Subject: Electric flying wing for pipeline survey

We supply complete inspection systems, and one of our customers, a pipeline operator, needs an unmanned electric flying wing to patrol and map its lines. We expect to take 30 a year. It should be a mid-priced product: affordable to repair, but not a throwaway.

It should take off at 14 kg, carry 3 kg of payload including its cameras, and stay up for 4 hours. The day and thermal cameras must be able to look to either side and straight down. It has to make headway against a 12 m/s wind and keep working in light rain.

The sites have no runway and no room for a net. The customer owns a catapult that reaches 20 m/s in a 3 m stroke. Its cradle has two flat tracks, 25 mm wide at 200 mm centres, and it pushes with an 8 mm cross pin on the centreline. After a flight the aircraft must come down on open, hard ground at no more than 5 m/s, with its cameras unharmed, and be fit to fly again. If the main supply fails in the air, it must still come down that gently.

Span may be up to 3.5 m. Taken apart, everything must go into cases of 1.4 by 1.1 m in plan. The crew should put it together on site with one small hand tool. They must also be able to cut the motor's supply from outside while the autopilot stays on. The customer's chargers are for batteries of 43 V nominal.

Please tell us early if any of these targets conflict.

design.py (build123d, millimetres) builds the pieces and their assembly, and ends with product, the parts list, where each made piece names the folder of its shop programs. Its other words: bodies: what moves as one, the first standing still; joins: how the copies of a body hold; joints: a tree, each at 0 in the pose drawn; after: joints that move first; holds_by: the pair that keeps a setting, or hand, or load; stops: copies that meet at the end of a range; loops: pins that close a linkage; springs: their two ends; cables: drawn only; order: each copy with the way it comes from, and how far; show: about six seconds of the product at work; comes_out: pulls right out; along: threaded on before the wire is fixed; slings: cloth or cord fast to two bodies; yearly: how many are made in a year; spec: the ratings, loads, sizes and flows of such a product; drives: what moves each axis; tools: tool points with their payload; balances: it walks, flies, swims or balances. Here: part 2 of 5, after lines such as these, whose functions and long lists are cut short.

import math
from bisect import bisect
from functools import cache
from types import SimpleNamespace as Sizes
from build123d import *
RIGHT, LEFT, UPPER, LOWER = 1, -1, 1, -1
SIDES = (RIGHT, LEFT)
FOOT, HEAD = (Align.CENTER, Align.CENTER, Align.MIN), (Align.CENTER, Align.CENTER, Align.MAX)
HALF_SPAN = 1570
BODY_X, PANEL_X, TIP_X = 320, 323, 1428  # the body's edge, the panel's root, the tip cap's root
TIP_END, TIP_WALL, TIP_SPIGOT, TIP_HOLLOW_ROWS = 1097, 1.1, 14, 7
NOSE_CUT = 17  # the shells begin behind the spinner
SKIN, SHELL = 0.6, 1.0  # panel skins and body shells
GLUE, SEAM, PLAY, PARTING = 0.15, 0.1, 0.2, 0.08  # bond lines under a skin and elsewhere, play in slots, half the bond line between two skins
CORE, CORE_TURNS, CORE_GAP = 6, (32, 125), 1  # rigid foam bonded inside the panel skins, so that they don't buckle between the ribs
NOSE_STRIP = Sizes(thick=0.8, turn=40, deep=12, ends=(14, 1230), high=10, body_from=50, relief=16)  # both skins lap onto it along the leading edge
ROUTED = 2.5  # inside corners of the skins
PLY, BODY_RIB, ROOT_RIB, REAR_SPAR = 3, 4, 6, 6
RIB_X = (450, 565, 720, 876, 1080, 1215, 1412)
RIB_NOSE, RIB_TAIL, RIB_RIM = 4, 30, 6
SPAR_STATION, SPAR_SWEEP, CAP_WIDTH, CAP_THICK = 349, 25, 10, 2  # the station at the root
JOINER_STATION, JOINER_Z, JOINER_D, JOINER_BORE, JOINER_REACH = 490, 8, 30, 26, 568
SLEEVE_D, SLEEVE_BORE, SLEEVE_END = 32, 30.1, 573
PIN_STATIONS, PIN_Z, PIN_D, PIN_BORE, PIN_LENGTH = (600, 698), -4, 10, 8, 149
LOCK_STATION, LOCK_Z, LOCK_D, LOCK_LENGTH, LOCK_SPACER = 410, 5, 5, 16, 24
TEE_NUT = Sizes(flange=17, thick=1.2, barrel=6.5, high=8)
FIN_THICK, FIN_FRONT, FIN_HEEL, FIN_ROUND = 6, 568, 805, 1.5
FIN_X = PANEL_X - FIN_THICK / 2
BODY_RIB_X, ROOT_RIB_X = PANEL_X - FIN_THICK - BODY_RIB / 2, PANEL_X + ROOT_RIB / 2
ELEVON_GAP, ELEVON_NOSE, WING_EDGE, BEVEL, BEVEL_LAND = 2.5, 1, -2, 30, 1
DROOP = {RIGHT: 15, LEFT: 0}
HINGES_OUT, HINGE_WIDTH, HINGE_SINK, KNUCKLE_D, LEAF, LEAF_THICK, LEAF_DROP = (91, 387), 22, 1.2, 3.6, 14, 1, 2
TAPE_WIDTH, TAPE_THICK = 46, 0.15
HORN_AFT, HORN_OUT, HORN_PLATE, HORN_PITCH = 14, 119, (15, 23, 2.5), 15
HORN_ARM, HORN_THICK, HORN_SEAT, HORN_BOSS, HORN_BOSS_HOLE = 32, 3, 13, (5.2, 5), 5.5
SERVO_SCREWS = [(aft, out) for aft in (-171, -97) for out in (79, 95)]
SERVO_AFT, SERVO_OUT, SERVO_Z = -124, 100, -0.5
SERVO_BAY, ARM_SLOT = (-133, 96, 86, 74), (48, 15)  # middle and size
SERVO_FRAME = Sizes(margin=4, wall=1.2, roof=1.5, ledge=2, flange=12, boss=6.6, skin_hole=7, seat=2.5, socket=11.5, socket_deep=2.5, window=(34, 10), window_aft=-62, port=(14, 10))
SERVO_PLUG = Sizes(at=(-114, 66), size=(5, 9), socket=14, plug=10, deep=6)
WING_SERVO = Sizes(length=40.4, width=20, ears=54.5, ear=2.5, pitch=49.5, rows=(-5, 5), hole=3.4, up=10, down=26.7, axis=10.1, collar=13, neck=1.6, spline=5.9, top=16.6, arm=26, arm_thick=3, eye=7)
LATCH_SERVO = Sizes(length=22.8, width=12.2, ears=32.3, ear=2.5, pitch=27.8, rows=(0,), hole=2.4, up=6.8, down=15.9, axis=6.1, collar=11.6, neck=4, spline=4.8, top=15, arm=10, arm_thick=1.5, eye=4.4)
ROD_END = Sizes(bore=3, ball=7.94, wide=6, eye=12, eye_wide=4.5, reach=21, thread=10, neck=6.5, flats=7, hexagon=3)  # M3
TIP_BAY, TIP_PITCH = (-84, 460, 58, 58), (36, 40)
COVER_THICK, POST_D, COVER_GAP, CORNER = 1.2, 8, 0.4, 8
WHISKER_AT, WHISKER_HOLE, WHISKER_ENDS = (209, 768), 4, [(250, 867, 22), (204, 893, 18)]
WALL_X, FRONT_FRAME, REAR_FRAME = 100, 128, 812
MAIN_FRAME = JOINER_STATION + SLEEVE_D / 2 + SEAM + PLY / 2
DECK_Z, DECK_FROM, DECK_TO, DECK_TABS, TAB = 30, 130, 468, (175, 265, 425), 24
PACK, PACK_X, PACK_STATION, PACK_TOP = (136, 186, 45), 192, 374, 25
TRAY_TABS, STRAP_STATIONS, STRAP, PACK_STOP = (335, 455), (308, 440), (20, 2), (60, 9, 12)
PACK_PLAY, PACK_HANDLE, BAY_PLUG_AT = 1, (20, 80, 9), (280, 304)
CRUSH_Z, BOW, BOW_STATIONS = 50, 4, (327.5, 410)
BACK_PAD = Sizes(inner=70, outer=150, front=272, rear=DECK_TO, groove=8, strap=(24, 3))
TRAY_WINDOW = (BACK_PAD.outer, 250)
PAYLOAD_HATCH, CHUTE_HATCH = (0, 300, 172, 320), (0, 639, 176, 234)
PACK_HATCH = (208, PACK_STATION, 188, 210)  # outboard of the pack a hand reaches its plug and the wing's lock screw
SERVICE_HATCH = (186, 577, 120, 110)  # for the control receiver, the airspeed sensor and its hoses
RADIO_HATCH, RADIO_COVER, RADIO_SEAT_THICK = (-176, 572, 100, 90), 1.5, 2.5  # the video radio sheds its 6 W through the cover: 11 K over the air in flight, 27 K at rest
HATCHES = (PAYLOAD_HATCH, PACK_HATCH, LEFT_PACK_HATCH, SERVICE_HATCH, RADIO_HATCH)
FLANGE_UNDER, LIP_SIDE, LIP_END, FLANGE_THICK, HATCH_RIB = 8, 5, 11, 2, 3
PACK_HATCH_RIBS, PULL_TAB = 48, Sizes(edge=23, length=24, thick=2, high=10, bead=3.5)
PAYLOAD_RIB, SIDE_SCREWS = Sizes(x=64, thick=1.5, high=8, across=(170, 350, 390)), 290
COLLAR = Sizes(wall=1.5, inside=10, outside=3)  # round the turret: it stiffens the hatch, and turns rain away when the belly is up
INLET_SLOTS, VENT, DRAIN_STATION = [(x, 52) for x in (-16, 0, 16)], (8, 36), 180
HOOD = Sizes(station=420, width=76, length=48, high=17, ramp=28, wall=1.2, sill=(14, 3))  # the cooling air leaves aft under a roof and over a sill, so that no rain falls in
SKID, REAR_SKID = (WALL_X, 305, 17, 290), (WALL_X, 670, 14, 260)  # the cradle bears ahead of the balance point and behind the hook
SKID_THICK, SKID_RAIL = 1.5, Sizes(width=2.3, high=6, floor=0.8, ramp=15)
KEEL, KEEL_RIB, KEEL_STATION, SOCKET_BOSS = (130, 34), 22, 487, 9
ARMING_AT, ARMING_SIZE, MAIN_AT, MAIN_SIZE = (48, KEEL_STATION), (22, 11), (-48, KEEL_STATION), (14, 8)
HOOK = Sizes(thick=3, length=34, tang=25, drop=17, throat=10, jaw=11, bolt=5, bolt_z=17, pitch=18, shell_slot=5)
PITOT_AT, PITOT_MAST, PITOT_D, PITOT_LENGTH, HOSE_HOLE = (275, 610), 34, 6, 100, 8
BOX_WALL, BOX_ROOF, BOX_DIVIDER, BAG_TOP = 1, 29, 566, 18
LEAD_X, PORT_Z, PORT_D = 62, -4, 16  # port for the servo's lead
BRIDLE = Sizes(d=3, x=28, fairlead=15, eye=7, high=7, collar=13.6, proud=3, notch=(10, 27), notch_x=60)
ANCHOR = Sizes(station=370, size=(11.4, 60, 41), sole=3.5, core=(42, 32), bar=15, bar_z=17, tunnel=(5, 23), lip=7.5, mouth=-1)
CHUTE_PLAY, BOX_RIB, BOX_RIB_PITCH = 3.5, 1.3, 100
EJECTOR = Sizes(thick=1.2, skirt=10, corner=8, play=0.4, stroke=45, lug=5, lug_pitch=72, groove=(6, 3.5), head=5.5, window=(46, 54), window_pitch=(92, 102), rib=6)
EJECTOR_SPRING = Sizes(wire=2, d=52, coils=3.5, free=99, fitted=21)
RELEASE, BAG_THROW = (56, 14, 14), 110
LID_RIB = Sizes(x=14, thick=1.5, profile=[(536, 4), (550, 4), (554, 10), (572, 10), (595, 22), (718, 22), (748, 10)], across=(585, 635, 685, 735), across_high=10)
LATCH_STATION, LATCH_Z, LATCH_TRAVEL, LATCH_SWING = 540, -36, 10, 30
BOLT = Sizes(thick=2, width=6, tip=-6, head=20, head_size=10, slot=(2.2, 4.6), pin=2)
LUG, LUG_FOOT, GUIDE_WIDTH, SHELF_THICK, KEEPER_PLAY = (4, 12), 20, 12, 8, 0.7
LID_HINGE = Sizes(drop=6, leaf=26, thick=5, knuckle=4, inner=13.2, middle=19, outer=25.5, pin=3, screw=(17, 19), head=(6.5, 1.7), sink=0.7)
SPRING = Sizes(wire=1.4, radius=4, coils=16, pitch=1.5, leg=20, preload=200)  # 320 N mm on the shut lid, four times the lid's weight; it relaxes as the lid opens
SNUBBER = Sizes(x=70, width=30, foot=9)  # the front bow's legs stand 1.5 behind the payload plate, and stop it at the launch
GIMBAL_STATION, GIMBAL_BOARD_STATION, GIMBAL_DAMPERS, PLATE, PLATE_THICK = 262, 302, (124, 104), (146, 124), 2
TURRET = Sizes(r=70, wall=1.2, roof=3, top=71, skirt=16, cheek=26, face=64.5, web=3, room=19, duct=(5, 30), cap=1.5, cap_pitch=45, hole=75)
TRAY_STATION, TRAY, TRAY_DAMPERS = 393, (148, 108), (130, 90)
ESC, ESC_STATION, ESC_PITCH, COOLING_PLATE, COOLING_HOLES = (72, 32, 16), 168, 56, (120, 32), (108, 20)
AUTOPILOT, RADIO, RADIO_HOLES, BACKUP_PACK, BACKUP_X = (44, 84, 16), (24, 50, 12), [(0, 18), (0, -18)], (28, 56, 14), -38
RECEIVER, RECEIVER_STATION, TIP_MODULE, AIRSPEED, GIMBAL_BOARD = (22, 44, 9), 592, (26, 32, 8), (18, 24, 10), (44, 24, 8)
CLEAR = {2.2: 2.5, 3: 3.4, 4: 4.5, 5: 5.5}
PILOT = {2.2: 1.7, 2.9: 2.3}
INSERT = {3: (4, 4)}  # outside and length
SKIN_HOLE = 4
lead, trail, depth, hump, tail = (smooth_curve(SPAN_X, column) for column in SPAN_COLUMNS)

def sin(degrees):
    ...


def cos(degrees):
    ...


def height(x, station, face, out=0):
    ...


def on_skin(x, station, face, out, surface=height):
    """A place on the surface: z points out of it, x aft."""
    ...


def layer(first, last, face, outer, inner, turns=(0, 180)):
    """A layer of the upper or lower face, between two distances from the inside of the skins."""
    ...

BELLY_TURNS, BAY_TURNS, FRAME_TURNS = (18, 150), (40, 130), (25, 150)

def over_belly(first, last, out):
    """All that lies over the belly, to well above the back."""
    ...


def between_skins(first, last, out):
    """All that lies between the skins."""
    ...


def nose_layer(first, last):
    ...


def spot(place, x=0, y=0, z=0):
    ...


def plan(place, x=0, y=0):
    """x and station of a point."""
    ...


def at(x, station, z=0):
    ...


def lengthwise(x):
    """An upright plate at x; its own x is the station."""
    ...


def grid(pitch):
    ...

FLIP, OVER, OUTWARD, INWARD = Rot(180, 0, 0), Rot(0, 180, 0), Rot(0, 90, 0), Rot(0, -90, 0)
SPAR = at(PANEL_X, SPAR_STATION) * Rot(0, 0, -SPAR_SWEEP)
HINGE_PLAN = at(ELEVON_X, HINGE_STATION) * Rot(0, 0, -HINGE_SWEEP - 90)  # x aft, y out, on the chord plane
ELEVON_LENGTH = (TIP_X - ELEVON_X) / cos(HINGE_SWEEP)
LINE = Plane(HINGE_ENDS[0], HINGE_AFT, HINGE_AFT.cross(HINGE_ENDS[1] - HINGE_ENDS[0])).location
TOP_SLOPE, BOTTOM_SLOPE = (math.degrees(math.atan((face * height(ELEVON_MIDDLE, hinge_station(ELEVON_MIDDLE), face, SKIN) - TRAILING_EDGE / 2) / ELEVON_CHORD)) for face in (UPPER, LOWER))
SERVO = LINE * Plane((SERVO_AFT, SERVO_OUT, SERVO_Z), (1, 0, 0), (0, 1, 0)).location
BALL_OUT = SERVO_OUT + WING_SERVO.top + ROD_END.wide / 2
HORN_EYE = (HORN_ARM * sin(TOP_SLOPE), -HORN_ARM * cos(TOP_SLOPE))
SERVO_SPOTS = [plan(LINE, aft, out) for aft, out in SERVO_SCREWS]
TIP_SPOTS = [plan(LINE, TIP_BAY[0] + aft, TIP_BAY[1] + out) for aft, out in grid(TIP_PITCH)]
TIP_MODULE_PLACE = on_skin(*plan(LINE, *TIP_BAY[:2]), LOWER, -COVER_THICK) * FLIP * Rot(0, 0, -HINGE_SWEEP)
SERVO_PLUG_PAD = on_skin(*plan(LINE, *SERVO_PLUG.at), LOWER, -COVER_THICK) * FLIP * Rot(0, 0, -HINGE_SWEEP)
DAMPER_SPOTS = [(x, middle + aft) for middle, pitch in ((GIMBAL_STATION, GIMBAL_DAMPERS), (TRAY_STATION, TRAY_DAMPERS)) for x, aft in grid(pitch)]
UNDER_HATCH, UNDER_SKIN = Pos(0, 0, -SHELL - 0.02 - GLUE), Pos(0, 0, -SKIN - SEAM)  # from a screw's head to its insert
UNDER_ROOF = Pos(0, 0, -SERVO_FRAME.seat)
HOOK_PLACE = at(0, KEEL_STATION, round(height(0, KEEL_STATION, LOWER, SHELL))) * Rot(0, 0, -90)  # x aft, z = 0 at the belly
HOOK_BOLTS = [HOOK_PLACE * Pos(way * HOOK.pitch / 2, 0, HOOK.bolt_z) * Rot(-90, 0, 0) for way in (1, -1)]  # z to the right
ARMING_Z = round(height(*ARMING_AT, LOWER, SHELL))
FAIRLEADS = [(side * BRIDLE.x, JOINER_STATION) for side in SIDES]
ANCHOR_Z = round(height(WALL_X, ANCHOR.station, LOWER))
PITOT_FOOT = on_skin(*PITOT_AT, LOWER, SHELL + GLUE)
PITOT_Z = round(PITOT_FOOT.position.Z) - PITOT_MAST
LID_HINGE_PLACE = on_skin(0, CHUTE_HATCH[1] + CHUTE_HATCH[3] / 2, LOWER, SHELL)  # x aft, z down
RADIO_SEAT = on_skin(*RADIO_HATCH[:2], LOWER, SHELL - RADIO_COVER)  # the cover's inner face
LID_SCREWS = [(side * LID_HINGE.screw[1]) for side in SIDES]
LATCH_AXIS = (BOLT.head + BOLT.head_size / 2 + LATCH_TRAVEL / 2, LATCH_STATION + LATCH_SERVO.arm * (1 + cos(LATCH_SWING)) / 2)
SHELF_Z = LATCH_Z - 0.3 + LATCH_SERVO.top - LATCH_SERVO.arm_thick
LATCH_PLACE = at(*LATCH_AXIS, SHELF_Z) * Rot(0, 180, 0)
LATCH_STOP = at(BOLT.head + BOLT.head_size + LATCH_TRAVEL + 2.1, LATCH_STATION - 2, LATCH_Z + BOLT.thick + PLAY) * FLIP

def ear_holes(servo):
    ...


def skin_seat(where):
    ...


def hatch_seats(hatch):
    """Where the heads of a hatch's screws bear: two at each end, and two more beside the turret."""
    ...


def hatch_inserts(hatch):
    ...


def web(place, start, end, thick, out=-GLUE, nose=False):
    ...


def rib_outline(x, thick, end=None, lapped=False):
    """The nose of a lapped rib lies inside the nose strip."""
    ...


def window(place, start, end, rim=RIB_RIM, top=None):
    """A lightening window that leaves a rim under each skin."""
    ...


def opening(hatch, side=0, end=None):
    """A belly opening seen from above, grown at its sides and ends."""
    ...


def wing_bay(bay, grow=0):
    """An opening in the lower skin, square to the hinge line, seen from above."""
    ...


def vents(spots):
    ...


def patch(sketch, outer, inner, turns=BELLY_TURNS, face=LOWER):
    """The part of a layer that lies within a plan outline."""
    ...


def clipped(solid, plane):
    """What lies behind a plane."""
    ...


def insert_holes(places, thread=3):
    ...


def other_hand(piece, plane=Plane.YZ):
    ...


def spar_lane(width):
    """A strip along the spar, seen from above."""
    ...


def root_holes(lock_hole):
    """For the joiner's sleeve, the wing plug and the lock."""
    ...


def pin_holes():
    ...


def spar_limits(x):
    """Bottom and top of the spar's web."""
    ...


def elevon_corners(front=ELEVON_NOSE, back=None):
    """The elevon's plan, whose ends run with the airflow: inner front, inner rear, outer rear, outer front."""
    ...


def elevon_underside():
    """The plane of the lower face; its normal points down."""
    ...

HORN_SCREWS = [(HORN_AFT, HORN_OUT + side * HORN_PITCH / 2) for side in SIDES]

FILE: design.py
def make_hinge_tape(side):
    """Seals the hinge gap; cut away at the knuckles and the horn's plate."""
    half, lift = TAPE_WIDTH / 2, HINGE_SINK + 0.05
    x, station = plan(LINE, -half, ELEVON_LENGTH / 2)
    on_wing = (-half, height(x, station, UPPER, SKIN + GLUE) - spot(LINE, 0, ELEVON_LENGTH / 2).Z)
    turned = [(aft * cos(angle) + (lift + extra) * sin(angle), (lift + extra) * cos(angle) - aft * sin(angle))
              for aft, angle, extra in ((WING_EDGE, TOP_SLOPE, GLUE), (ELEVON_NOSE - PLAY, TOP_SLOPE + DROOP[side], 0), (half, TOP_SLOPE + DROOP[side], 0))]
    with BuildPart() as tape:
        with BuildSketch(Plane.XZ):
            Polygon(on_wing, *turned, *[(aft, z + TAPE_THICK) for aft, z in [on_wing, *turned][::-1]], align=None)
        extrude(amount=ELEVON_LENGTH + TAPE_WIDTH, both=True)
        with BuildSketch():
            Polygon(*elevon_corners(-TAPE_WIDTH, TAPE_WIDTH), align=None)
            with Locations([(0, out) for out in HINGES_OUT]):
                Rectangle(KNUCKLE_D + 1, HINGE_WIDTH + 1, mode=Mode.SUBTRACT)
            with Locations((HORN_AFT + 2, HORN_OUT)):
                Rectangle(HORN_PLATE[0] + 7, HORN_PLATE[1] + 1, mode=Mode.SUBTRACT)
        extrude(amount=half, both=True, mode=Mode.INTERSECT)
        if side == LEFT:
            mirror(about=Plane.XZ, mode=Mode.REPLACE)
    return tape.part


@cache
def make_right_horn():
    blade = BALL_OUT - ROD_END.wide / 2
    with BuildPart() as horn:
        with BuildSketch(Plane.XY.offset(-HORN_SEAT)):
            with Locations((HORN_AFT + 2, HORN_OUT)):
                RectangleRounded(HORN_PLATE[0] - 2, HORN_PLATE[1], 3)
        extrude(amount=HORN_SEAT)
        with BuildSketch(Plane.XZ.offset(-blade)):
            with Locations(HORN_EYE):
                Circle(4.5)
            with Locations((HORN_AFT + 2, 1 - HORN_SEAT)):
                Rectangle(HORN_PLATE[0] - 2, 1)
            make_hull()
            with Locations(HORN_EYE):
                Circle(1.6, mode=Mode.SUBTRACT)
        extrude(amount=HORN_THICK)
        split(bisect_by=elevon_underside())
        with Locations(HORN_SCREWS):
            Cylinder(CLEAR[2.2] / 2, 2 * HORN_SEAT, mode=Mode.SUBTRACT)
    return horn.part


def make_left_horn():
    return other_hand(make_right_horn(), Plane.XZ)


def make_horn_plate():
    length, width, thick = HORN_PLATE
    with BuildPart() as plate:
        with BuildSketch() as outline:
            Polygon(*[(i * length / 2, j * width / 4) for i, j in ((1, -1), (1, 1))], (0, width / 2 + 1), *[(-length / 2, j * width / 4) for j in (1, -1)], (0, -width / 2 - 1), align=None)
            fillet(outline.vertices(), 4)
        extrude(amount=thick)
        chamfer(plate.edges().group_by(Axis.Z)[-1], 0.5)
        with Locations([(0, side * HORN_PITCH / 2) for side in SIDES]):
            Cylinder(HORN_BOSS[0] / 2, HORN_BOSS[1], align=HEAD)
            Hole(PILOT[2.2] / 2)
    return plate.part


def make_servo_case(servo):
    middle = servo.axis - servo.length / 2
    with BuildPart() as case:
        with BuildSketch(Plane.XY.offset(-servo.down)):
            with Locations((middle, 0)):
                RectangleRounded(servo.length, servo.width, 1)
        extrude(amount=servo.down + servo.up)
        with BuildSketch():
            with Locations((middle, 0)):
                RectangleRounded(servo.ears, servo.width, 1.5)
            with Locations(ear_holes(servo)):
                Circle(servo.hole / 2, mode=Mode.SUBTRACT)
        extrude(amount=servo.ear)
        with Locations((0, 0, servo.up)):
            Cylinder(servo.collar / 2, servo.neck, align=FOOT)
        with Locations((0, 0, servo.up + servo.neck)):
            Hole(servo.spline / 2 + 0.05, 6)
    return case.part


def make_servo_output():
    """The splined output with its arm, tapped M3 for the ball link."""
    servo = WING_SERVO
    with BuildPart() as output:
        with Locations((0, 0, servo.top)):
            Cylinder(servo.spline / 2, servo.top - servo.up - servo.neck + 5.9, align=HEAD)
            Cylinder(servo.spline / 2 + 1.5, servo.top - servo.up - servo.neck - 0.1, align=HEAD)
        extrude(servo_arm(servo), amount=-servo.arm_thick)
        with Locations((servo.arm, 0, servo.top)):
            Hole(ROD_END.bore / 2)
    return output.part


def servo_arm(servo):
    with BuildSketch(Plane.XY.offset(servo.top)) as sketch:
        with Locations((servo.arm / 2, 0)):
            SlotCenterToCenter(servo.arm, servo.eye)
    return sketch.sketch


def make_latch_spline():
    servo = LATCH_SERVO
    with BuildPart() as spline:
        with Locations((0, 0, servo.top - servo.arm_thick)):
            Cylinder(servo.spline / 2, servo.top - servo.arm_thick - servo.up - servo.neck + 5.9, align=HEAD)
            Hole(1, 5)
    return spline.part


def make_latch_crank():
    """Its pin points back toward the servo, through the bolt's slot."""
    servo = LATCH_SERVO
    with BuildPart() as crank:
        extrude(servo_arm(servo), amount=-servo.arm_thick)
        with Locations((0, 0, servo.top)):
            Cylinder(servo.spline / 2 + 1.2, servo.top - servo.up - servo.neck - 0.1, align=HEAD)
            Hole(1.1)
        with Locations((0, 0, servo.top - servo.arm_thick)):
            Cylinder(servo.spline / 2, servo.top, align=HEAD, mode=Mode.SUBTRACT)
            with Locations((servo.arm, 0)):
                Cylinder(BOLT.pin / 2, BOLT.thick + 1, align=HEAD)
    return crank.part


def make_rod_end():
    with BuildPart() as body:
        Cylinder(ROD_END.eye / 2, ROD_END.eye_wide, rotation=(90, 0, 0))
        fillet(body.edges().filter_by(GeomType.CIRCLE), 0.15 * ROD_END.eye_wide)
        with BuildSketch(Plane.XY.offset(-ROD_END.reach)):
            RegularPolygon(ROD_END.flats / 2, 6, major_radius=False)
        extrude(amount=ROD_END.hexagon)
        with Locations((0, 0, -ROD_END.reach)):
            Cylinder(ROD_END.neck / 2, ROD_END.reach - ROD_END.ball / 4 - ROD_END.eye / 4, align=FOOT)
            Cylinder(ROD_END.bore / 2, ROD_END.thread, align=FOOT, mode=Mode.SUBTRACT)
        with Locations([(0, side * ROD_END.eye_wide / 2, 0) for side in SIDES]):
            Cylinder(0.35 * ROD_END.ball + 0.15 * ROD_END.eye, 0.1 * ROD_END.eye_wide, rotation=(90, 0, 0), mode=Mode.SUBTRACT)
        Sphere(ROD_END.ball / 2 + 0.03, mode=Mode.SUBTRACT)
    return body.part


def make_rod_end_ball():
    with BuildPart() as ball:
        Sphere(ROD_END.ball / 2)
        Box(ROD_END.ball, ROD_END.wide, ROD_END.ball, mode=Mode.INTERSECT)
        Cylinder(ROD_END.bore / 2, ROD_END.wide, rotation=(90, 0, 0), mode=Mode.SUBTRACT)
    return ball.part


def bay_posts(spots, under):
    """Posts that rise from a cover to their screws, each with a hole for an insert."""
    tops = [skin_seat(where) * under for where in spots]
    for where, top in zip(spots, tops):
        post = Solid.make_cylinder(POST_D / 2, depth(where[0]) + 5, Plane(top * FLIP))
        add(clipped(post, Plane(on_skin(*where, LOWER, 0))))
    insert_holes(tops)


def servo_frame_plan(grow=0):
    """A box round the servo's bay, which runs on from the spar to the rear spar."""
    aft, out, length, width = SERVO_BAY
    rear, front = WING_EDGE - REAR_SPAR - SEAM + grow, aft - length
    with BuildSketch() as sketch:
        with Locations(HINGE_PLAN * Pos((front + rear) / 2, out)):
            Rectangle(rear - front, width + 2 * (SERVO_FRAME.margin + grow))
        with Locations(SPAR * Pos(0, -PLY / 2 - SEAM)):
            Rectangle(2 * HALF_SPAN, 2 * length, align=(Align.CENTER, Align.MIN), mode=Mode.SUBTRACT)
    return sketch.sketch


@cache
def make_right_servo_frame():
    """Bonded to both skins and both spars. The cover lies on its ledges, and the cover's posts are screwed into its sockets."""
    (aft, out, length, width), frame, bay = SERVO_BAY, SERVO_FRAME, RIB_X[3:5]
    seats, (bottom, top) = [skin_seat(where) for where in SERVO_SPOTS], spar_limits(bay[1])
    box_rear, rear = aft + length / 2 + frame.margin, WING_EDGE - REAR_SPAR
    with BuildSketch() as hollow:
        with Locations(HINGE_PLAN * Pos(box_rear - frame.wall / 2, out)):
            Rectangle(4 * length, width + 2 * (frame.margin - frame.wall))
            Rectangle(frame.wall, 2 * width, mode=Mode.SUBTRACT)
    with BuildPart() as room:
        add(between_skins(*bay, -GLUE - frame.roof))
        extrude(hollow.sketch, amount=depth(0), both=True, mode=Mode.INTERSECT)
    with BuildPart() as box:
        add(between_skins(*bay, -GLUE))
        extrude(servo_frame_plan(), amount=depth(0), both=True, mode=Mode.INTERSECT)
        for start, way in ((bottom + 1, -1), (top - 1, 1)):  # notches for the spar's caps
            extrude(Pos(0, 0, start) * spar_lane(CAP_WIDTH + 2 * PLAY), amount=way * depth(0), mode=Mode.SUBTRACT)
        add(room.part, mode=Mode.SUBTRACT)
        extrude(wing_bay(((box_rear + rear - frame.flange) / 2, out, rear - box_rear - frame.flange - 2 * frame.margin, width + 2 * (frame.margin - frame.flange))), amount=depth(0), both=True, mode=Mode.SUBTRACT)
        extrude(wing_bay((aft, out, length + PLAY, width - 2 * frame.ledge)), amount=-depth(0), mode=Mode.SUBTRACT)
        add(patch(wing_bay(SERVO_BAY), SKIN, SKIN - COVER_THICK - SEAM, BAY_TURNS), mode=Mode.SUBTRACT)
        with Locations(HINGE_PLAN * Pos(frame.window_aft, out, -2)):  # for the cables
            Box(frame.window[0], 2 * width, frame.window[1], mode=Mode.SUBTRACT)
        with Locations(HINGE_PLAN * Pos(box_rear, SERVO_PLUG.at[1], -5)):
            Box(3 * frame.wall, *frame.port, mode=Mode.SUBTRACT)
        with Locations(seats):
            Cylinder(frame.boss / 2, frame.seat - 1, align=HEAD)
        with Locations([seat * UNDER_ROOF for seat in seats]):
            with Locations((0, 0, 1)):
                Cylinder(frame.socket / 2, frame.socket_deep + 1, align=HEAD)
            Cone(POST_D / 2 + 0.6, (POST_D + PLAY) / 2, frame.socket_deep, align=HEAD, mode=Mode.SUBTRACT)
            Cylinder(CLEAR[3] / 2, 2 * frame.seat + 1, mode=Mode.SUBTRACT)
    return box.part


def make_left_servo_frame():
    return other_hand(make_right_servo_frame())


@cache
def make_right_servo_cover():
    """Carries the servo; four screws from above draw it into the servo frame."""
    middle, half = SERVO_AFT + WING_SERVO.axis - WING_SERVO.length / 2, WING_SERVO.length / 2 + 0.3
    with BuildPart() as cover:
        add(patch(wing_bay(SERVO_BAY, -COVER_GAP), SKIN, SKIN - COVER_THICK, BAY_TURNS))
        extrude(wing_bay((SERVO_AFT, BALL_OUT - 0.5, *ARM_SLOT)), amount=depth(0), both=True, mode=Mode.SUBTRACT)
        for end, (aft, _) in zip((-1, 1), SERVO_SCREWS[::2]):
            length = abs(aft - middle) - half
            block = LINE * Pos(middle + end * (half + length / 2), SERVO_OUT - 5.5, SERVO_Z + WING_SERVO.width / 2 - 1.5)
            add(clipped(block * Solid.make_box(length, 11, 40, Plane((-length / 2, -5.5, -40))), Plane(on_skin(*plan(block), LOWER, 0))))
        with Locations(SERVO_PLUG_PAD * Pos(-SERVO_PLUG.socket / 2, 0, 0)):
            Box(SERVO_PLUG.socket, SERVO_PLUG.size[1], COVER_THICK, align=HEAD)
        bay_posts(SERVO_SPOTS, UNDER_ROOF)
        with Locations([SERVO * Pos(*hole) for hole in ear_holes(WING_SERVO)]):
            Hole(PILOT[2.9] / 2, 9)
    return cover.part


def make_left_servo_cover():
    return other_hand(make_right_servo_cover())


@cache
def make_right_tip_tray():
    with BuildPart() as tray:
        add(patch(wing_bay(TIP_BAY, -COVER_GAP), SKIN, SKIN - COVER_THICK, BAY_TURNS))
        with Locations(TIP_MODULE_PLACE):
            Box(*TIP_MODULE[:2], COVER_THICK, align=HEAD)
        bay_posts(TIP_SPOTS, UNDER_SKIN)
    return tray.part


def make_left_tip_tray():
    return other_hand(make_right_tip_tray())


# ================================================================ Centre body

def lid_screw_places(z):
    return [LID_HINGE_PLACE * Pos(LID_HINGE.screw[0], across, z) for across in LID_SCREWS]


def shell_openings(face):
    """What the router cuts out of a body shell."""
    with BuildSketch() as sketch:
        with Locations([(side * (PANEL_X - FIN_THICK + 10), PLAY - FIN_FRONT + 2) for side in SIDES]):
            RectangleRounded(20, trail(BODY_X) - FIN_FRONT + 20, ROUTED, align=(Align.CENTER, Align.MAX))
        if face == UPPER:
            with Locations((WHISKER_AT[0], -WHISKER_AT[1])):
                Circle(WHISKER_HOLE / 2)
        else:
            add([*map(opening, HATCHES), opening(CHUTE_HATCH), vents(INLET_SLOTS)])
            for (x, station), (width, length) in ((ARMING_AT, ARMING_SIZE), (MAIN_AT, MAIN_SIZE)):
                with Locations((x, -station)):
                    RectangleRounded(width + 2, length + 2, ROUTED)
            with Locations((0, -KEEL_STATION)):
                SlotOverall(HOOK.length + HOOK.shell_slot / 2, HOOK.shell_slot, rotation=90)
            with Locations([(side * WALL_X, -ANCHOR.station) for side in SIDES]):
                SlotOverall(ANCHOR.core[0] + 4 * PLAY, ANCHOR.size[0] + 4 * PLAY, rotation=90)
            with Locations((PITOT_AT[0], -PITOT_AT[1])):
                Circle(HOSE_HOLE / 2)
            with Locations([(x, -station) for x, station in FAIRLEADS]):
                Circle(BRIDLE.collar / 2 + PLAY)
            with Locations([(x, -station) for x, station in map(plan, lid_screw_places(0))]):
                Circle(CLEAR[5] / 2)
    return sketch.sketch


def body_shell(face):
    with BuildPart() as shell:
        add(layer(-BODY_X, BODY_X, face, SHELL, 0))
        with Locations((0, -NOSE_CUT - TIP_END / 2, face * (PARTING + depth(0) / 2))):
            Box(2 * BODY_X, TIP_END, depth(0), mode=Mode.INTERSECT)
        extrude(shell_openings(face), amount=depth(0), both=True, mode=Mode.SUBTRACT)
    return shell.part


def make_upper_shell():
    return body_shell(UPPER)


def make_lower_shell():
    return body_shell(LOWER)


@cache
def make_right_body_strip():
    """Backs the seam of the shells along the leading edge."""
    start, end = NOSE_STRIP.body_from, BODY_RIB_X - BODY_RIB / 2 - SEAM
    with BuildPart() as lap:
        add(nose_layer(start, round(end)))
        with Locations(((start + end) / 2, -TIP_END / 2, 0)):
            Box(end - start, TIP_END, 2 * NOSE_STRIP.high, mode=Mode.INTERSECT)
    return lap.part


def make_left_body_strip():
    return other_hand(make_right_body_strip())


@cache
def make_right_back_pad():
    """Expanded polypropylene of 45 kg/m3, from the deck and the pack tray up to the crown."""
    pad, (strap_width, strap_high) = BACK_PAD, BACK_PAD.strap
    width, length, tray_top, groove_top = pad.outer - pad.inner, pad.rear - pad.front, PACK_TOP + PLY, CRUSH_Z + CORE_GAP
    with BuildPart() as block:
        add(between_skins(pad.inner, pad.outer, -GLUE))
        with Locations(at(pad.inner + width / 2, pad.front + length / 2, tray_top)):
            Box(width, length, depth(0), align=FOOT, mode=Mode.INTERSECT)
        with Locations(at(WALL_X - width / 2, pad.front + length / 2, DECK_Z + PLY)):  # step for the deck
            Box(width, 2 * length, depth(0), align=HEAD, mode=Mode.SUBTRACT)
        with Locations(at(WALL_X, pad.front + length / 2, groove_top)):  # grooves for the wall and the bows
            Box(pad.groove, 2 * length, depth(0), align=HEAD, mode=Mode.SUBTRACT)
        with Locations([at(WALL_X, station, groove_top) for station in BOW_STATIONS]):
            Box(2 * width, pad.groove, depth(0), align=HEAD, mode=Mode.SUBTRACT)
        with Locations([at(WALL_X, station, tray_top + strap_high) for station in STRAP_STATIONS]):  # ways for the straps
            Box(2 * width, strap_width, depth(0), align=HEAD, mode=Mode.SUBTRACT)
    return block.part


def make_left_back_pad():
    return other_hand(make_right_back_pad())


def crush_room():
    """Leaves the crown free to give."""
    with Locations((0, CRUSH_Z)):
        Rectangle(2 * TIP_END, depth(0), align=(Align.CENTER, Align.MIN), mode=Mode.SUBTRACT)


def tab_slots(stations, z):
    with Locations([(station, z + PLY / 2) for station in stations]):
        Rectangle(TAB + PLAY, PLY + PLAY, mode=Mode.SUBTRACT)


def frame_slots(stations):
    with Locations([(station, 0) for station in stations]):
        Rectangle(PLY + PLAY, TAB + PLAY, mode=Mode.SUBTRACT)


def make_body_rib():
    place = lengthwise(BODY_RIB_X)
    with BuildPart() as rib:
        with BuildSketch(Plane.XZ):
            add(rib_outline(BODY_RIB_X, BODY_RIB))
            root_holes(CLEAR[LOCK_D])
            pin_holes()
            tab_slots(TRAY_TABS, PACK_TOP)
            for start, end in ((245, 300), (310, LOCK_STATION - 24), (PIN_STATIONS[0] + 16, PIN_STATIONS[1] - 30)):
                add(window(place, start, end, RIB_RIM + 2, PACK_TOP - 7), mode=Mode.SUBTRACT)
        extrude(amount=BODY_RIB / 2, both=True)
    return rib.part


def make_root_pad():
    """Dark foam that fills the seam ahead of the fin."""
    with BuildPart() as pad:
        with BuildSketch(Plane.XZ):
            add(rib_outline(FIN_X, FIN_THICK, FIN_FRONT - 1))
            root_holes(LOCK_SPACER + PLAY)
        extrude(amount=FIN_THICK / 2, both=True)
    return pad.part


def make_lock_spacer():
    """Lies in the foam pad, so that the lock screw clamps through solid wood."""
    with BuildPart() as spacer:
        Cylinder(LOCK_SPACER / 2, FIN_THICK)
        Hole(TEE_NUT.barrel / 2 + 0.5)
    return spacer.part


def make_bay_wall():
    place = lengthwise(WALL_X)
    with BuildPart() as wall:
        with BuildSketch(Plane.XZ):
            add(rib_outline(WALL_X, PLY, lapped=True))
            crush_room()
            with Locations((JOINER_STATION, JOINER_Z)):
                Circle((SLEEVE_D + PLAY) / 2, mode=Mode.SUBTRACT)
            with Locations((MAIN_FRAME, PACK_TOP)):
                Rectangle(PLY + PLAY, depth(0), align=(Align.CENTER, Align.MIN), mode=Mode.SUBTRACT)
            with Locations([(station, DECK_Z + PLY) for station in BOW_STATIONS]):
                Rectangle(BOW + PLAY, depth(0), align=(Align.CENTER, Align.MIN), mode=Mode.SUBTRACT)
            with Locations((ANCHOR.station, ANCHOR_Z + ANCHOR.core[1])):
                Rectangle(ANCHOR.core[0] + PLAY, depth(0), align=(Align.CENTER, Align.MAX), mode=Mode.SUBTRACT)
            tab_slots(DECK_TABS, DECK_Z)
            tab_slots(TRAY_TABS, PACK_TOP)
            frame_slots((FRONT_FRAME, REAR_FRAME))
            for top, spans in ((DECK_Z - 9, [(145, 192), (205, 277)]), (PACK_TOP - 8, [(290, 332), (404, 455)]), (CRUSH_Z - 12, [(524, 566), (618, 690), (704, 790)])):
                add([window(place, start, end, RIB_RIM + 4, top) for start, end in spans], mode=Mode.SUBTRACT)
        extrude(amount=PLY / 2, both=True)
    return wall.part


def cross_frame(station, windows):
    """Stands between the bay walls, with a tab in each."""
    place, half = at(0, station), WALL_X - PLY / 2
    with BuildPart() as frame:
        with BuildSketch(Plane.XZ):
            add(web(place, -half, half, PLY))
            crush_room()
            Rectangle(2 * WALL_X + PLY, TAB)
            for start, end in windows:
                add(window(place, start, end, RIB_RIM + 3, CRUSH_Z - 12), mode=Mode.SUBTRACT)
        extrude(amount=PLY / 2, both=True)
    return frame.part


def make_front_frame():
    return cross_frame(FRONT_FRAME, [(-80, -50), (-30, 30), (50, 80)])


def make_rear_frame():
    return cross_frame(REAR_FRAME, [(-80, -6), (6, 80)])


def make_main_frame():
    place, half = at(0, MAIN_FRAME), BODY_RIB_X - BODY_RIB / 2
    with BuildPart() as frame:
        with BuildSketch(Plane.XZ):
            add(web(place, -half, half, PLY))
            crush_room()
            with Locations([(side * WALL_X, PACK_TOP) for side in SIDES]):
                Rectangle(PLY + PLAY, depth(0), align=(Align.CENTER, Align.MAX), mode=Mode.SUBTRACT)
            for start, end in ((14, 84), (116, 222), (258, 295)):
                add([window(place, *span, RIB_RIM + 7, CRUSH_Z - 13) for span in ((start, end), (-end, -start))], mode=Mode.SUBTRACT)
        extrude(amount=PLY / 2, both=True)
    return frame.part


def bow(station, legs=()):
    """Stands on the deck and the pack trays, from one body rib to the other."""
    place, half = at(0, station), BODY_RIB_X - BODY_RIB / 2
    with BuildPart() as beam:
        with BuildSketch(Plane.XZ):
            add(web(place, -half, half, BOW))
            crush_room()
            for width, under in ((2 * BODY_X, PACK_TOP + PLY), (2 * WALL_X + PLY + PLAY, DECK_Z + PLY)):
                with Locations((0, under)):
                    Rectangle(width, depth(0), align=(Align.CENTER, Align.MAX), mode=Mode.SUBTRACT)
            for x in legs:
                with Locations((x, SNUBBER.foot)):
                    Rectangle(SNUBBER.width, DECK_Z + 2 * PLY - SNUBBER.foot, align=(Align.CENTER, Align.MIN))
        extrude(amount=BOW / 2, both=True)
    return beam.part


def make_front_bow():
    return bow(BOW_STATIONS[0], [side * SNUBBER.x for side in SIDES])


def make_rear_bow():
    return bow(BOW_STATIONS[1])

def make_deck():
    with BuildPart() as deck:
        with BuildSketch():
            with Locations((0, -(DECK_FROM + DECK_TO) / 2)):
                Rectangle(2 * WALL_X - PLY, DECK_TO - DECK_FROM)
            with Locations([(0, -station) for station in DECK_TABS]):
                Rectangle(2 * WALL_X + PLY, TAB)
            with Locations((0, -TRAY_STATION)):
                RectangleRounded(TRAY_DAMPERS[0] - 24, TRAY[1], CORNER, mode=Mode.SUBTRACT)
            with Locations((0, -GIMBAL_STATION - 18)):
                RectangleRounded(GIMBAL_DAMPERS[0] - 28, 80, CORNER, mode=Mode.SUBTRACT)
            with Locations([(side * SNUBBER.x, -BOW_STATIONS[0]) for side in SIDES]):
                Rectangle(SNUBBER.width + PLAY, BOW + PLAY, mode=Mode.SUBTRACT)
            with Locations([(x, -station) for x, station in DAMPER_SPOTS]):
                Circle(CLEAR[4] / 2, mode=Mode.SUBTRACT)
            with Locations([(x, aft - ESC_STATION) for x, aft in grid(COOLING_HOLES)]):
                Circle(CLEAR[3] / 2, mode=Mode.SUBTRACT)
        extrude(amount=PLY)
    return deck.part


def make_pack_tray():
    """A pack is strapped up against it. Drawn upright, as its thickness is symmetric."""
    inner, outer, half = WALL_X + PLY / 2, BODY_RIB_X - BODY_RIB / 2, PACK[1] / 2 + PACK_PLAY + PACK_STOP[1]
    front, rear = PACK_STATION - half, PACK_STATION + half
    with BuildPart() as tray:
        with BuildSketch(Plane.XZ):
            Polygon((inner, front), (outer - 45, front), (outer, front + 45), (outer, rear), (inner, rear), align=None)
            with Locations([((inner - PLY + outer + BODY_RIB) / 2, station) for station in TRAY_TABS]):
                Rectangle(outer + BODY_RIB - inner + PLY, TAB)
            with Locations([(PACK_X + side * (PACK[0] + STRAP[1]) / 2, station) for side in SIDES for station in STRAP_STATIONS]):
                Rectangle(PLY, STRAP[0] + 2, mode=Mode.SUBTRACT)
            with Locations((sum(TRAY_WINDOW) / 2, sum(BOW_STATIONS) / 2)):
                RectangleRounded(TRAY_WINDOW[1] - TRAY_WINDOW[0], BOW_STATIONS[1] - BOW_STATIONS[0] - 24, CORNER, mode=Mode.SUBTRACT)
        extrude(amount=PLY / 2, both=True)
    return tray.part


def make_pack_stop():
    length, foot, high = PACK_STOP
    with BuildPart() as stop:
        with BuildSketch(Plane.XZ):
            Polygon((0, 0), (0, 2 - high), (1.5, -high), (3, -high), (3, -4), (foot, -1.5), (foot, 0), align=None)
        extrude(amount=length / 2, both=True)
    return stop.part


def flange(hatch, rear_lip=LIP_END, tab=None):
    """Bonded under the shell all round an opening; its lip carries the hatch."""
    x, station, width, length = hatch
    with BuildSketch() as outline:
        add(opening(hatch, FLANGE_UNDER))
        if tab:
            with Locations((x, -station - (length + tab[1]) / 2)):
                RectangleRounded(*tab, 3)
        add(opening((x, station + (LIP_END - rear_lip) / 2, width, length), -LIP_SIDE, -(LIP_END + rear_lip) / 2), mode=Mode.SUBTRACT)
    return patch(outline.sketch, -GLUE, -GLUE - FLANGE_THICK)


def insert_bosses(hatch):
    with Locations([insert * Pos(0, 0, -SEAM) for insert in hatch_inserts(hatch)]):
        Cylinder(POST_D / 2, INSERT[3][1] + 1, align=HEAD)
    insert_holes(hatch_inserts(hatch))


def hatch_frame(hatch):
    with BuildPart() as frame:
        add(flange(hatch))
        insert_bosses(hatch)
    return frame.part


def hatch_panel(hatch, rib_stations, rib_high=HATCH_RIB):
    """Flush in its opening, with stiffening ribs across it."""
    x, _, width, _ = hatch
    with BuildSketch() as ribs:
        with Locations([(x, -station) for station in rib_stations]):
            Rectangle(width - 2 * LIP_SIDE - 6, 1.5)
    with BuildPart() as panel:
        add(patch(opening(hatch, -COVER_GAP), SHELL, -SEAM))
        add(patch(ribs.sketch, SHELL / 2, -rib_high))
    return panel.part


def hatch_screw_holes(hatch):
    with Locations(hatch_seats(hatch)):
        Cylinder(CLEAR[3] / 2, 8, mode=Mode.SUBTRACT)


def make_payload_frame():
    return hatch_frame(PAYLOAD_HATCH)


@cache
def make_right_pack_frame():
    return hatch_frame(PACK_HATCH)


def make_left_pack_frame():
    return other_hand(make_right_pack_frame())


def make_service_frame():
    return hatch_frame(SERVICE_HATCH)


def radio_cover_outline(grow=0):
    _, _, width, length = RADIO_HATCH
    with BuildSketch() as sketch:
        RectangleRounded(length + 2 * (grow - COVER_GAP), width + 2 * (grow - COVER_GAP), CORNER + grow)
    return sketch.sketch


def make_radio_frame():
    """Its lip is a flat seat for the cover."""
    _, _, width, length = RADIO_HATCH
    with BuildPart() as frame:
        add(flange(RADIO_HATCH))
        with BuildSketch(Plane(RADIO_SEAT)):
            add(radio_cover_outline(-PLAY))
            RectangleRounded(length - 2 * (LIP_END - PLAY), width - 2 * (LIP_SIDE - PLAY), 3, mode=Mode.SUBTRACT)
        extrude(amount=-RADIO_SEAT_THICK)
        extrude(RADIO_SEAT * radio_cover_outline(COVER_GAP), amount=2 * RADIO_COVER, mode=Mode.SUBTRACT)
        insert_bosses(RADIO_HATCH)
    return frame.part


def make_radio_cover():
    """The video radio is screwed to its inner face, with heat paste."""
    with BuildPart() as cover:
        with BuildSketch():
            add(radio_cover_outline())
            with Locations([(RADIO_SEAT.inverse() * seat).position for seat in hatch_seats(RADIO_HATCH)] + [Vector(along, across, RADIO_COVER) for across, along in RADIO_HOLES]):
                Circle(CLEAR[3] / 2, mode=Mode.SUBTRACT)
        extrude(amount=RADIO_COVER)
    return cover.part


def make_payload_hatch():
    """Two long ribs tie the turret's collar to the screws at both ends."""
    (_, station, _, length), (sill, sill_high) = PAYLOAD_HATCH, HOOD.sill
    side_view, front, rear, roof = Plane(on_skin(0, HOOD.station, LOWER, SHELL) * Plane.XZ.location), -HOOD.length / 2, HOOD.length / 2, HOOD.high - HOOD.wall
    throat = front + 4 * HOOD.wall
    with BuildSketch() as collar:
        with Locations((0, -GIMBAL_STATION)):
            Circle(TURRET.hole + COLLAR.wall)
    with BuildSketch() as ribs:
        with Locations([(side * PAYLOAD_RIB.x, -station) for side in SIDES]):
            Rectangle(PAYLOAD_RIB.thick, length - 2 * (LIP_END + 1))
    with BuildPart() as hatch:
        with BuildSketch(side_view):
            Polygon((front, -HOOD.high), (rear, -HOOD.high), (rear, HOOD.high), (front + HOOD.ramp, HOOD.high), (front, 0), align=None)
        extrude(amount=HOOD.width / 2, both=True)
        add(over_belly(-WALL_X, WALL_X, SHELL / 2), mode=Mode.SUBTRACT)
        add(hatch_panel(PAYLOAD_HATCH, PAYLOAD_RIB.across))
        add(patch(ribs.sketch, SHELL / 4, -PAYLOAD_RIB.high))
        add(patch(collar.sketch, SHELL + COLLAR.outside, -COLLAR.inside))
        with BuildSketch(side_view):  # the way out
            Polygon((throat, -HOOD.high), (rear - sill, -HOOD.high), (rear - sill, sill_high), (rear + 1, 0), (rear + 1, roof), (front + HOOD.ramp + HOOD.wall / 2, roof), (throat, HOOD.wall), align=None)
        extrude(amount=HOOD.width / 2 - HOOD.wall, both=True, mode=Mode.SUBTRACT)
        with BuildSketch():
            with Locations((0, -GIMBAL_STATION)):
                Circle(TURRET.hole)
            with Locations((0, -DRAIN_STATION)):
                Circle(SKIN_HOLE / 2)
        extrude(amount=-depth(0), mode=Mode.SUBTRACT)
        hatch_screw_holes(PAYLOAD_HATCH)
    return hatch.part


def pulled_hatch(hatch, rib_stations):
    """With a beaded tab to pull it by."""
    x, station, _, length = hatch
    with BuildPart() as panel:
        add(hatch_panel(hatch, rib_stations))
        with Locations(on_skin(x, station + length / 2 - PULL_TAB.edge, LOWER, SHELL / 2)):
            Box(PULL_TAB.length, PULL_TAB.thick, PULL_TAB.high, align=FOOT)
            with Locations((0, 0, PULL_TAB.high)):
                Cylinder(PULL_TAB.bead / 2, PULL_TAB.length, rotation=(0, 90, 0))
        hatch_screw_holes(hatch)
    return panel.part


def make_service_hatch():
    return pulled_hatch(SERVICE_HATCH, SERVICE_HATCH[1:2])


@cache
def make_right_pack_hatch():
    return pulled_hatch(PACK_HATCH, (PACK_STATION - PACK_HATCH_RIBS, PACK_STATION + PACK_HATCH_RIBS))


def make_left_pack_hatch():
    return other_hand(make_right_pack_hatch())


@cache
def make_right_skid():
    """Two rails on a floor, under the bay wall, for the catapult's cradle. The bridle's anchor opens between them."""
    (x, station, width, length), rail, skin = SKID, SKID_RAIL, SHELL + GLUE
    with BuildSketch() as outline:
        with Locations((x, -station)):
            RectangleRounded(width, length, 1)
    with BuildSketch() as groove:
        with Locations((x, -station)):
            Rectangle(width - 2 * rail.width, length + 2)
    with BuildPart() as skid:
        add(patch(outline.sketch, skin + rail.high, skin))
        add(patch(groove.sketch, skin + 2 * rail.high, skin + rail.floor), mode=Mode.SUBTRACT)
        with Locations([on_skin(x, station + end * length / 2, LOWER, skin + SKID_THICK) * Rot(0, end * rail.ramp, 0) for end in (1, -1)]):  # ramps at both ends
            Box(length / 4, 2 * width, 2 * rail.high, align=FOOT, mode=Mode.SUBTRACT)
        with Locations(at(x, ANCHOR.station)):
            Box(width - 2 * rail.width, ANCHOR.core[0] + 4 * PLAY, depth(0), mode=Mode.SUBTRACT)
    return skid.part


def make_left_skid():
    return other_hand(make_right_skid())


@cache
def make_right_rear_skid():
    """A wear strip under the bay wall, for the catapult's cradle."""
    x, station, width, length = REAR_SKID
    with BuildSketch() as outline:
        with Locations((x, -station)):
            SlotOverall(length, width, rotation=90)
    return patch(outline.sketch, SHELL + GLUE + SKID_THICK, SHELL + GLUE)


def make_left_rear_skid():
    return other_hand(make_right_rear_skid())


def fairlead_top(where):
    return at(*where, round(height(*where, LOWER)) + BRIDLE.high)


def fairlead_eye(where):
    """A hole for a leg of the bridle, flared toward the outside."""
    with Locations(fairlead_top(where)):
        Hole(BRIDLE.eye / 2, 2 * BRIDLE.high)
        with Locations((0, 0, 2 - BRIDLE.high)):
            Cone(BRIDLE.eye / 2 + 2, BRIDLE.eye / 2 - 0.1, BRIDLE.high - 1, align=HEAD, mode=Mode.SUBTRACT)


def make_bridle_anchor():
    """Straddles a bay wall and is bonded to both its faces. A front leg is spliced round its bar, and leaves aft over a round lip, into the skid's groove."""
    (width, length, high), (core, core_high), (slot, tunnel), mouth = ANCHOR.size, ANCHOR.core, ANCHOR.tunnel, ANCHOR.mouth
    with BuildPart() as anchor:
        with Locations((0, 0, ANCHOR.sole)):
            Box(width, length, high, align=FOOT)
            chamfer(anchor.edges().group_by(Axis.Z)[-1].filter_by(Axis.X), 12)
            Box(PLY + PLAY, length, high, align=FOOT, mode=Mode.SUBTRACT)
            Box(width, core, core_high - ANCHOR.sole - SEAM, align=FOOT)
        with BuildSketch(Plane.XY.offset(mouth)):
            SlotOverall(core, width, rotation=90)
        extrude(amount=ANCHOR.sole - mouth)
        with BuildSketch(Plane.YZ):
            with Locations((0, mouth)):
                Rectangle(tunnel + 2 * ANCHOR.lip, ANCHOR.lip, align=(Align.CENTER, Align.MIN))
                with Locations([(way * (tunnel / 2 + ANCHOR.lip), ANCHOR.lip) for way in (1, -1)]):
                    Circle(ANCHOR.lip, mode=Mode.SUBTRACT)
            with Locations((0, ANCHOR.bar_z)):
                Rectangle(tunnel, ANCHOR.bar_z - mouth, align=(Align.CENTER, Align.MAX))
                Circle(tunnel / 2)
                Circle(ANCHOR.bar / 2, mode=Mode.SUBTRACT)
        extrude(amount=slot / 2, both=True, mode=Mode.SUBTRACT)
    return anchor.part


def make_keel_block():
    """Clamps the hook and leads the catapult's pull into the joiner's sleeve; guides the bridle's rear legs, and holds the arming and main sockets."""
    (width, length), sockets = KEEL, ((ARMING_AT, ARMING_SIZE), (MAIN_AT, MAIN_SIZE))
    with BuildPart() as block:
        with Locations(at(0, KEEL_STATION, ARMING_Z + 4)):
            Box(width, length, 20, align=HEAD)
        with Locations(at(0, KEEL_STATION, JOINER_Z - 8)):
            Box(KEEL_RIB, length, 60, align=HEAD)
        for where, size in sockets:
            with Locations(at(*where, ARMING_Z + SOCKET_BOSS)):
                Box(size[0] + 5, size[1] + 5, 20, align=HEAD)
        with Locations([fairlead_top(where) for where in FAIRLEADS]):
            Cylinder(BRIDLE.fairlead / 2, 2 * BRIDLE.high, align=HEAD)
        add(over_belly(-WALL_X, WALL_X, -GLUE), mode=Mode.INTERSECT)
        with Locations([fairlead_top(where) for where in FAIRLEADS]):  # collars keep the cord off the shell
            Cylinder(BRIDLE.collar / 2, BRIDLE.high + BRIDLE.proud, align=HEAD)
        with Locations(at(0, JOINER_STATION, JOINER_Z) * OUTWARD):
            Cylinder(SLEEVE_D / 2 + SEAM, 2 * WALL_X, mode=Mode.SUBTRACT)
        for where, size in sockets:
            with Locations(at(*where)):
                Box(size[0] + PLAY, size[1] + PLAY, depth(0), mode=Mode.SUBTRACT)
        for where in FAIRLEADS:
            fairlead_eye(where)
        with Locations(HOOK_PLACE * Pos(0, 0, HOOK.tang + SEAM)):
            Box(2 * length, HOOK.thick + SEAM, 2 * HOOK.tang, align=HEAD, mode=Mode.SUBTRACT)
        with Locations(HOOK_BOLTS):
            Cylinder((HOOK.bolt + PLAY) / 2, KEEL_RIB + 1, mode=Mode.SUBTRACT)
    return block.part


def make_launch_hook():
    """A flat blade on the centreline, bolted through the keel. Its jaw reaches aft, so that the catapult's pin pushes close under the skin and holds the aircraft down."""
    half = HOOK.length / 2
    with BuildPart() as hook:
        with BuildSketch(Plane.XZ) as outline:
            Polygon((-half, HOOK.tang), (-half, 3 - HOOK.drop), (3 - half, -HOOK.drop), (half + HOOK.jaw, -HOOK.drop), (half + HOOK.jaw, -HOOK.throat - 1), (half, -HOOK.throat), (half, HOOK.tang), align=None)
            fillet(outline.vertices(), 2)
            with Locations([(way * HOOK.pitch / 2, HOOK.bolt_z) for way in (1, -1)]):
                Circle((HOOK.bolt + PLAY) / 2, mode=Mode.SUBTRACT)
        extrude(amount=HOOK.thick / 2, both=True)
    return hook.part


def make_pitot_mast():
    x, station = PITOT_AT
    with BuildPart() as mast:
        with BuildSketch(Plane.XY.offset(PITOT_Z)):
            with Locations((x, -station)):
                Ellipse(HOSE_HOLE / 2 + 2.5, 16)
        extrude(amount=PITOT_MAST + 10)
        with Locations(at(x, station, PITOT_Z)):
            Cylinder(PITOT_D / 2 + 4, 40, rotation=(90, 0, 0))
        fillet(mast.faces().filter_by(Axis.Y).edges(), 2)
        split(bisect_by=Plane(PITOT_FOOT))
        with Locations(at(x, station - 14, PITOT_Z)):
            Cylinder(PITOT_D / 2 + GLUE, 36, rotation=(90, 0, 0), mode=Mode.SUBTRACT)
        with BuildSketch(Plane.XY.offset(PITOT_Z - 2)):
            with Locations((x, 1 - station)):
                SlotOverall(18, HOSE_HOLE - 1, rotation=90)
        extrude(amount=2 * PITOT_MAST, mode=Mode.SUBTRACT)
    return mast.part


# ================================================================ Parachute bay

def latch_passage(play):
    with Locations(at(0, LATCH_STATION, LATCH_Z + BOLT.thick / 2)):
        Box(2 * BOLT.head + 1, BOLT.width + 2 * play, BOLT.thick + 2 * play, mode=Mode.SUBTRACT)


def chute_room():
    x, station, width, length = CHUTE_HATCH
    return x, station + (LIP_END - LIP_SIDE) / 2, width - 2 * LIP_SIDE + 1, length - LIP_END - LIP_SIDE + 1


def bag_room():
    """The part of the box behind the divider."""
    _, station, width, length = chute_room()
    front, rear = BOX_DIVIDER + BOX_WALL / 2, station + length / 2
    return 0, (front + rear) / 2, width, rear - front


EJECTOR_PLACE = at(*bag_room()[:2], BAG_TOP)
EJECTOR_GROOVES = grid((bag_room()[2], EJECTOR.lug_pitch))  # on the inner faces of the side walls
EJECTOR_STOPS = [EJECTOR_PLACE * Pos(x, y, EJECTOR.skirt - EJECTOR.lug - EJECTOR.stroke - EJECTOR.head / 2) * (INWARD if x > 0 else OUTWARD) * Pos(0, 0, -EJECTOR.groove[1]) for x, y in EJECTOR_GROOVES]
RELEASE_PLACE = at(0, BOX_DIVIDER + BOX_WALL / 2 + CHUTE_PLAY + RELEASE[1] / 2, BAG_TOP - 2 * RELEASE[2])


def make_chute_box():
    room, (_, station, _, length) = chute_room(), CHUTE_HATCH
    front, floor, (groove_width, groove_deep) = room[1] - room[3] / 2, Plane.XY.offset(-depth(0) / 2), EJECTOR.groove
    with BuildPart() as box:
        extrude(floor * opening(room, BOX_WALL), amount=depth(0) / 2 + BOX_ROOF + BOX_WALL)
        extrude(floor * opening(room), amount=depth(0) / 2 + BOX_ROOF, mode=Mode.SUBTRACT)
        with Locations(at(0, BOX_DIVIDER, BOX_ROOF + 0.5)):
            Box(room[2] + 1, BOX_WALL, BOX_ROOF + 28, align=HEAD)
        inset = (BOX_RIB - BOX_WALL / 2) / 2  # ribs on all four walls guide the ejector, and keep the bag from clinging
        with Locations([at(x - math.copysign(inset, x), bag_room()[1] + aft, BOX_ROOF + 0.5) for x, aft in grid((room[2], BOX_RIB_PITCH))]):
            Box(BOX_RIB + BOX_WALL / 2, 2, depth(0), align=HEAD)
        with Locations([at(side * BOX_RIB_PITCH / 2, front + room[3] - inset, BOX_ROOF + 0.5) for side in SIDES]):
            Box(2, BOX_RIB + BOX_WALL / 2, depth(0), align=HEAD)
        with Locations([at(side * BOX_RIB_PITCH / 2, BOX_DIVIDER + BOX_WALL / 2 + inset, BOX_ROOF + 0.5) for side in SIDES]):
            Box(2, BOX_RIB + BOX_WALL / 2, BOX_ROOF + 27, align=HEAD)
        with Locations(at(LATCH_AXIS[0] - 6, (front + BOX_DIVIDER) / 2, SHELF_Z)):  # shelf for the servo
            Box(68, BOX_DIVIDER - front + 1, SHELF_THICK, align=FOOT)
        for start, end in ((BOLT.tip, -LUG[0] / 2 - KEEPER_PLAY), (LUG[0] / 2 + KEEPER_PLAY, BOLT.head)):  # the bolt's guides
            with Locations(at((start + end) / 2, LATCH_STATION, LATCH_Z - 3)):
                Box(end - start, GUIDE_WIDTH - 1, SHELF_Z - LATCH_Z + 4, align=FOOT)
        with Locations(LATCH_STOP):  # its tip is no wider than the stop screw's head
            Cone(3, 2.1, SHELF_Z - LATCH_STOP.position.Z + 1, align=HEAD)
        with Locations(EJECTOR_PLACE * Pos(0, 0, BOX_ROOF - BAG_TOP + BOX_WALL / 2)):  # the spring's well, and ribs that carry it
            well = BAG_TOP + EJECTOR.thick + EJECTOR_SPRING.fitted - BOX_ROOF + BOX_WALL / 2
            Cylinder(EJECTOR_SPRING.d / 2 + 2, well, align=FOOT)
            with GridLocations(0, EJECTOR_SPRING.d * 2 / 3, 1, 2):
                Box(room[2], EJECTOR.thick, well, align=FOOT)
        with Locations([EJECTOR_PLACE * Pos(x + math.copysign((groove_deep + BOX_WALL + SEAM) / 2, x), y, BOX_ROOF - BAG_TOP + SEAM) for x, y in EJECTOR_GROOVES]):  # behind the ejector's grooves
            Box(groove_deep + BOX_WALL - SEAM, POST_D + BOX_WALL, depth(0), align=HEAD)
        with Locations(EJECTOR_STOPS):
            Cylinder(POST_D / 2, INSERT[3][1] + 1.5, align=HEAD)
        with Locations(at(0, station + length / 2 + 10, LID_HINGE_PLACE.position.Z + 12)):  # pad for the lid's hinge
            Box(2 * LID_HINGE.outer, 29, 20, align=HEAD)
        add(over_belly(-WALL_X, WALL_X, -1), mode=Mode.INTERSECT)
        add(flange(CHUTE_HATCH, LIP_SIDE, (2 * LID_HINGE.outer + 4, LID_HINGE.leaf + 2)))
        latch_passage(PLAY)
        with Locations(EJECTOR_PLACE * Pos(0, 0, EJECTOR.thick)):
            Cylinder(EJECTOR_SPRING.d / 2 + 1, EJECTOR_SPRING.fitted, align=FOOT, mode=Mode.SUBTRACT)
        with Locations([EJECTOR_PLACE * Pos(x, y, EJECTOR.skirt + SEAM / 2) for x, y in EJECTOR_GROOVES]):
            Box(2 * groove_deep, groove_width, depth(0), align=HEAD, mode=Mode.SUBTRACT)
        with Locations(LATCH_PLACE * Pos(LATCH_SERVO.axis - LATCH_SERVO.length / 2, 0, 0)):
            Box(LATCH_SERVO.length + 0.5, LATCH_SERVO.width + 0.5, SHELF_THICK + 1, align=HEAD, mode=Mode.SUBTRACT)
            Box(LATCH_SERVO.ears + 0.6, LATCH_SERVO.width + 0.6, SHELF_Z - LATCH_Z + 4, align=FOOT, mode=Mode.SUBTRACT)
        with Locations([LATCH_PLACE * Pos(*hole) for hole in ear_holes(LATCH_SERVO)] + [LATCH_STOP]):
            Cylinder(PILOT[2.2] / 2, 10.5, align=HEAD, mode=Mode.SUBTRACT)
        insert_holes(lid_screw_places(-SHELL - LID_HINGE.sink) + EJECTOR_STOPS)
        with Locations(at(LEAD_X, front, PORT_Z)):
            Cylinder(PORT_D / 2, 4, rotation=(90, 0, 0), mode=Mode.SUBTRACT)
    return box.part


def make_ejector_plate():
    """Throws the bag out in any attitude. Four lugs run in the box's grooves, down to stop screws that are driven from inside."""
    width, length = (size - 2 * (BOX_RIB + EJECTOR.play) for size in bag_room()[2:])
    with BuildPart() as plate:
        with BuildSketch():
            RectangleRounded(width, length, EJECTOR.corner)
        extrude(amount=EJECTOR.skirt)
        with BuildSketch(Plane.XY.offset(EJECTOR.thick)):
            RectangleRounded(width - 2 * BOX_WALL, length - 2 * BOX_WALL, EJECTOR.corner - BOX_WALL)
        extrude(amount=EJECTOR.skirt, mode=Mode.SUBTRACT)
        with BuildSketch():
            Rectangle(width - BOX_WALL, EJECTOR.thick)
            Rectangle(EJECTOR.thick, length - BOX_WALL)
            Circle(EJECTOR_SPRING.d / 2 + 2)
            Circle(EJECTOR_SPRING.d / 2 + 0.5, mode=Mode.SUBTRACT)
        extrude(amount=EJECTOR.rib)
        with BuildSketch():
            with Locations(grid(EJECTOR.window_pitch)):
                RectangleRounded(*EJECTOR.window, EJECTOR.corner)
        extrude(amount=EJECTOR.thick, mode=Mode.SUBTRACT)
        start, end = (width - BOX_WALL) / 2, bag_room()[2] / 2 + EJECTOR.groove[1] - EJECTOR.play
        with Locations([(x, y, EJECTOR.skirt) for x, y in grid((start + end, EJECTOR.lug_pitch))]):
            Box(end - start, EJECTOR.groove[0] - 2 * EJECTOR.play, EJECTOR.lug, align=HEAD)
    return plate.part


def make_ejector_spring():
    with BuildPart() as spring:
        Cylinder(EJECTOR_SPRING.d / 2, EJECTOR_SPRING.fitted, align=FOOT)
        Hole(EJECTOR_SPRING.d / 2 - EJECTOR_SPRING.wire)
    return spring.part


def lid_ribs(grow=0):
    """They carry the ejector's push to the latch and the hinge, and the lid's swing to the bumper."""
    top = [(station, height(LID_RIB.x, station, LOWER, -high)) for station, high in LID_RIB.profile]
    with BuildPart() as ribs:
        with BuildSketch(*[Plane(lengthwise(side * LID_RIB.x) * Plane.XZ.location) for side in SIDES]):
            Polygon(*top, (top[-1][0], -depth(0)), (top[0][0], -depth(0)), align=None)
            if grow:
                offset(amount=grow)
        extrude(amount=LID_RIB.thick / 2 + grow, both=True)
        add(over_belly(-WALL_X, WALL_X, SHELL / 4), mode=Mode.INTERSECT)
    return ribs.part


def hinge_knuckles(way, start, end):
    """A pair of knuckles on the lid's hinge, tied to the leaf ahead (-1) or behind (1)."""
    for side in SIDES:
        with Locations(LID_HINGE_PLACE * Pos(0, side * (start + end) / 2, LID_HINGE.drop)):
            Cylinder(LID_HINGE.knuckle, end - start, rotation=(90, 0, 0))
            with Locations((way * 4, 0, LID_HINGE.thick - LID_HINGE.drop)):
                Box(8, end - start, LID_HINGE.thick - PLAY, align=HEAD)


def hinge_bores(way, play):
    with Locations(LID_HINGE_PLACE * Pos(0, 0, LID_HINGE.drop)):
        Cylinder((LID_HINGE.pin + play) / 2, 3 * LID_HINGE.outer, rotation=(90, 0, 0), mode=Mode.SUBTRACT)
        with Locations(Pos(way * SPRING.leg / 2, way * SPRING.coils * SPRING.pitch / 2, -SPRING.radius - 0.15) * OUTWARD):  # for the spring's leg
            Cylinder(SPRING.wire / 2 + 0.15, SPRING.leg + 2, mode=Mode.SUBTRACT)
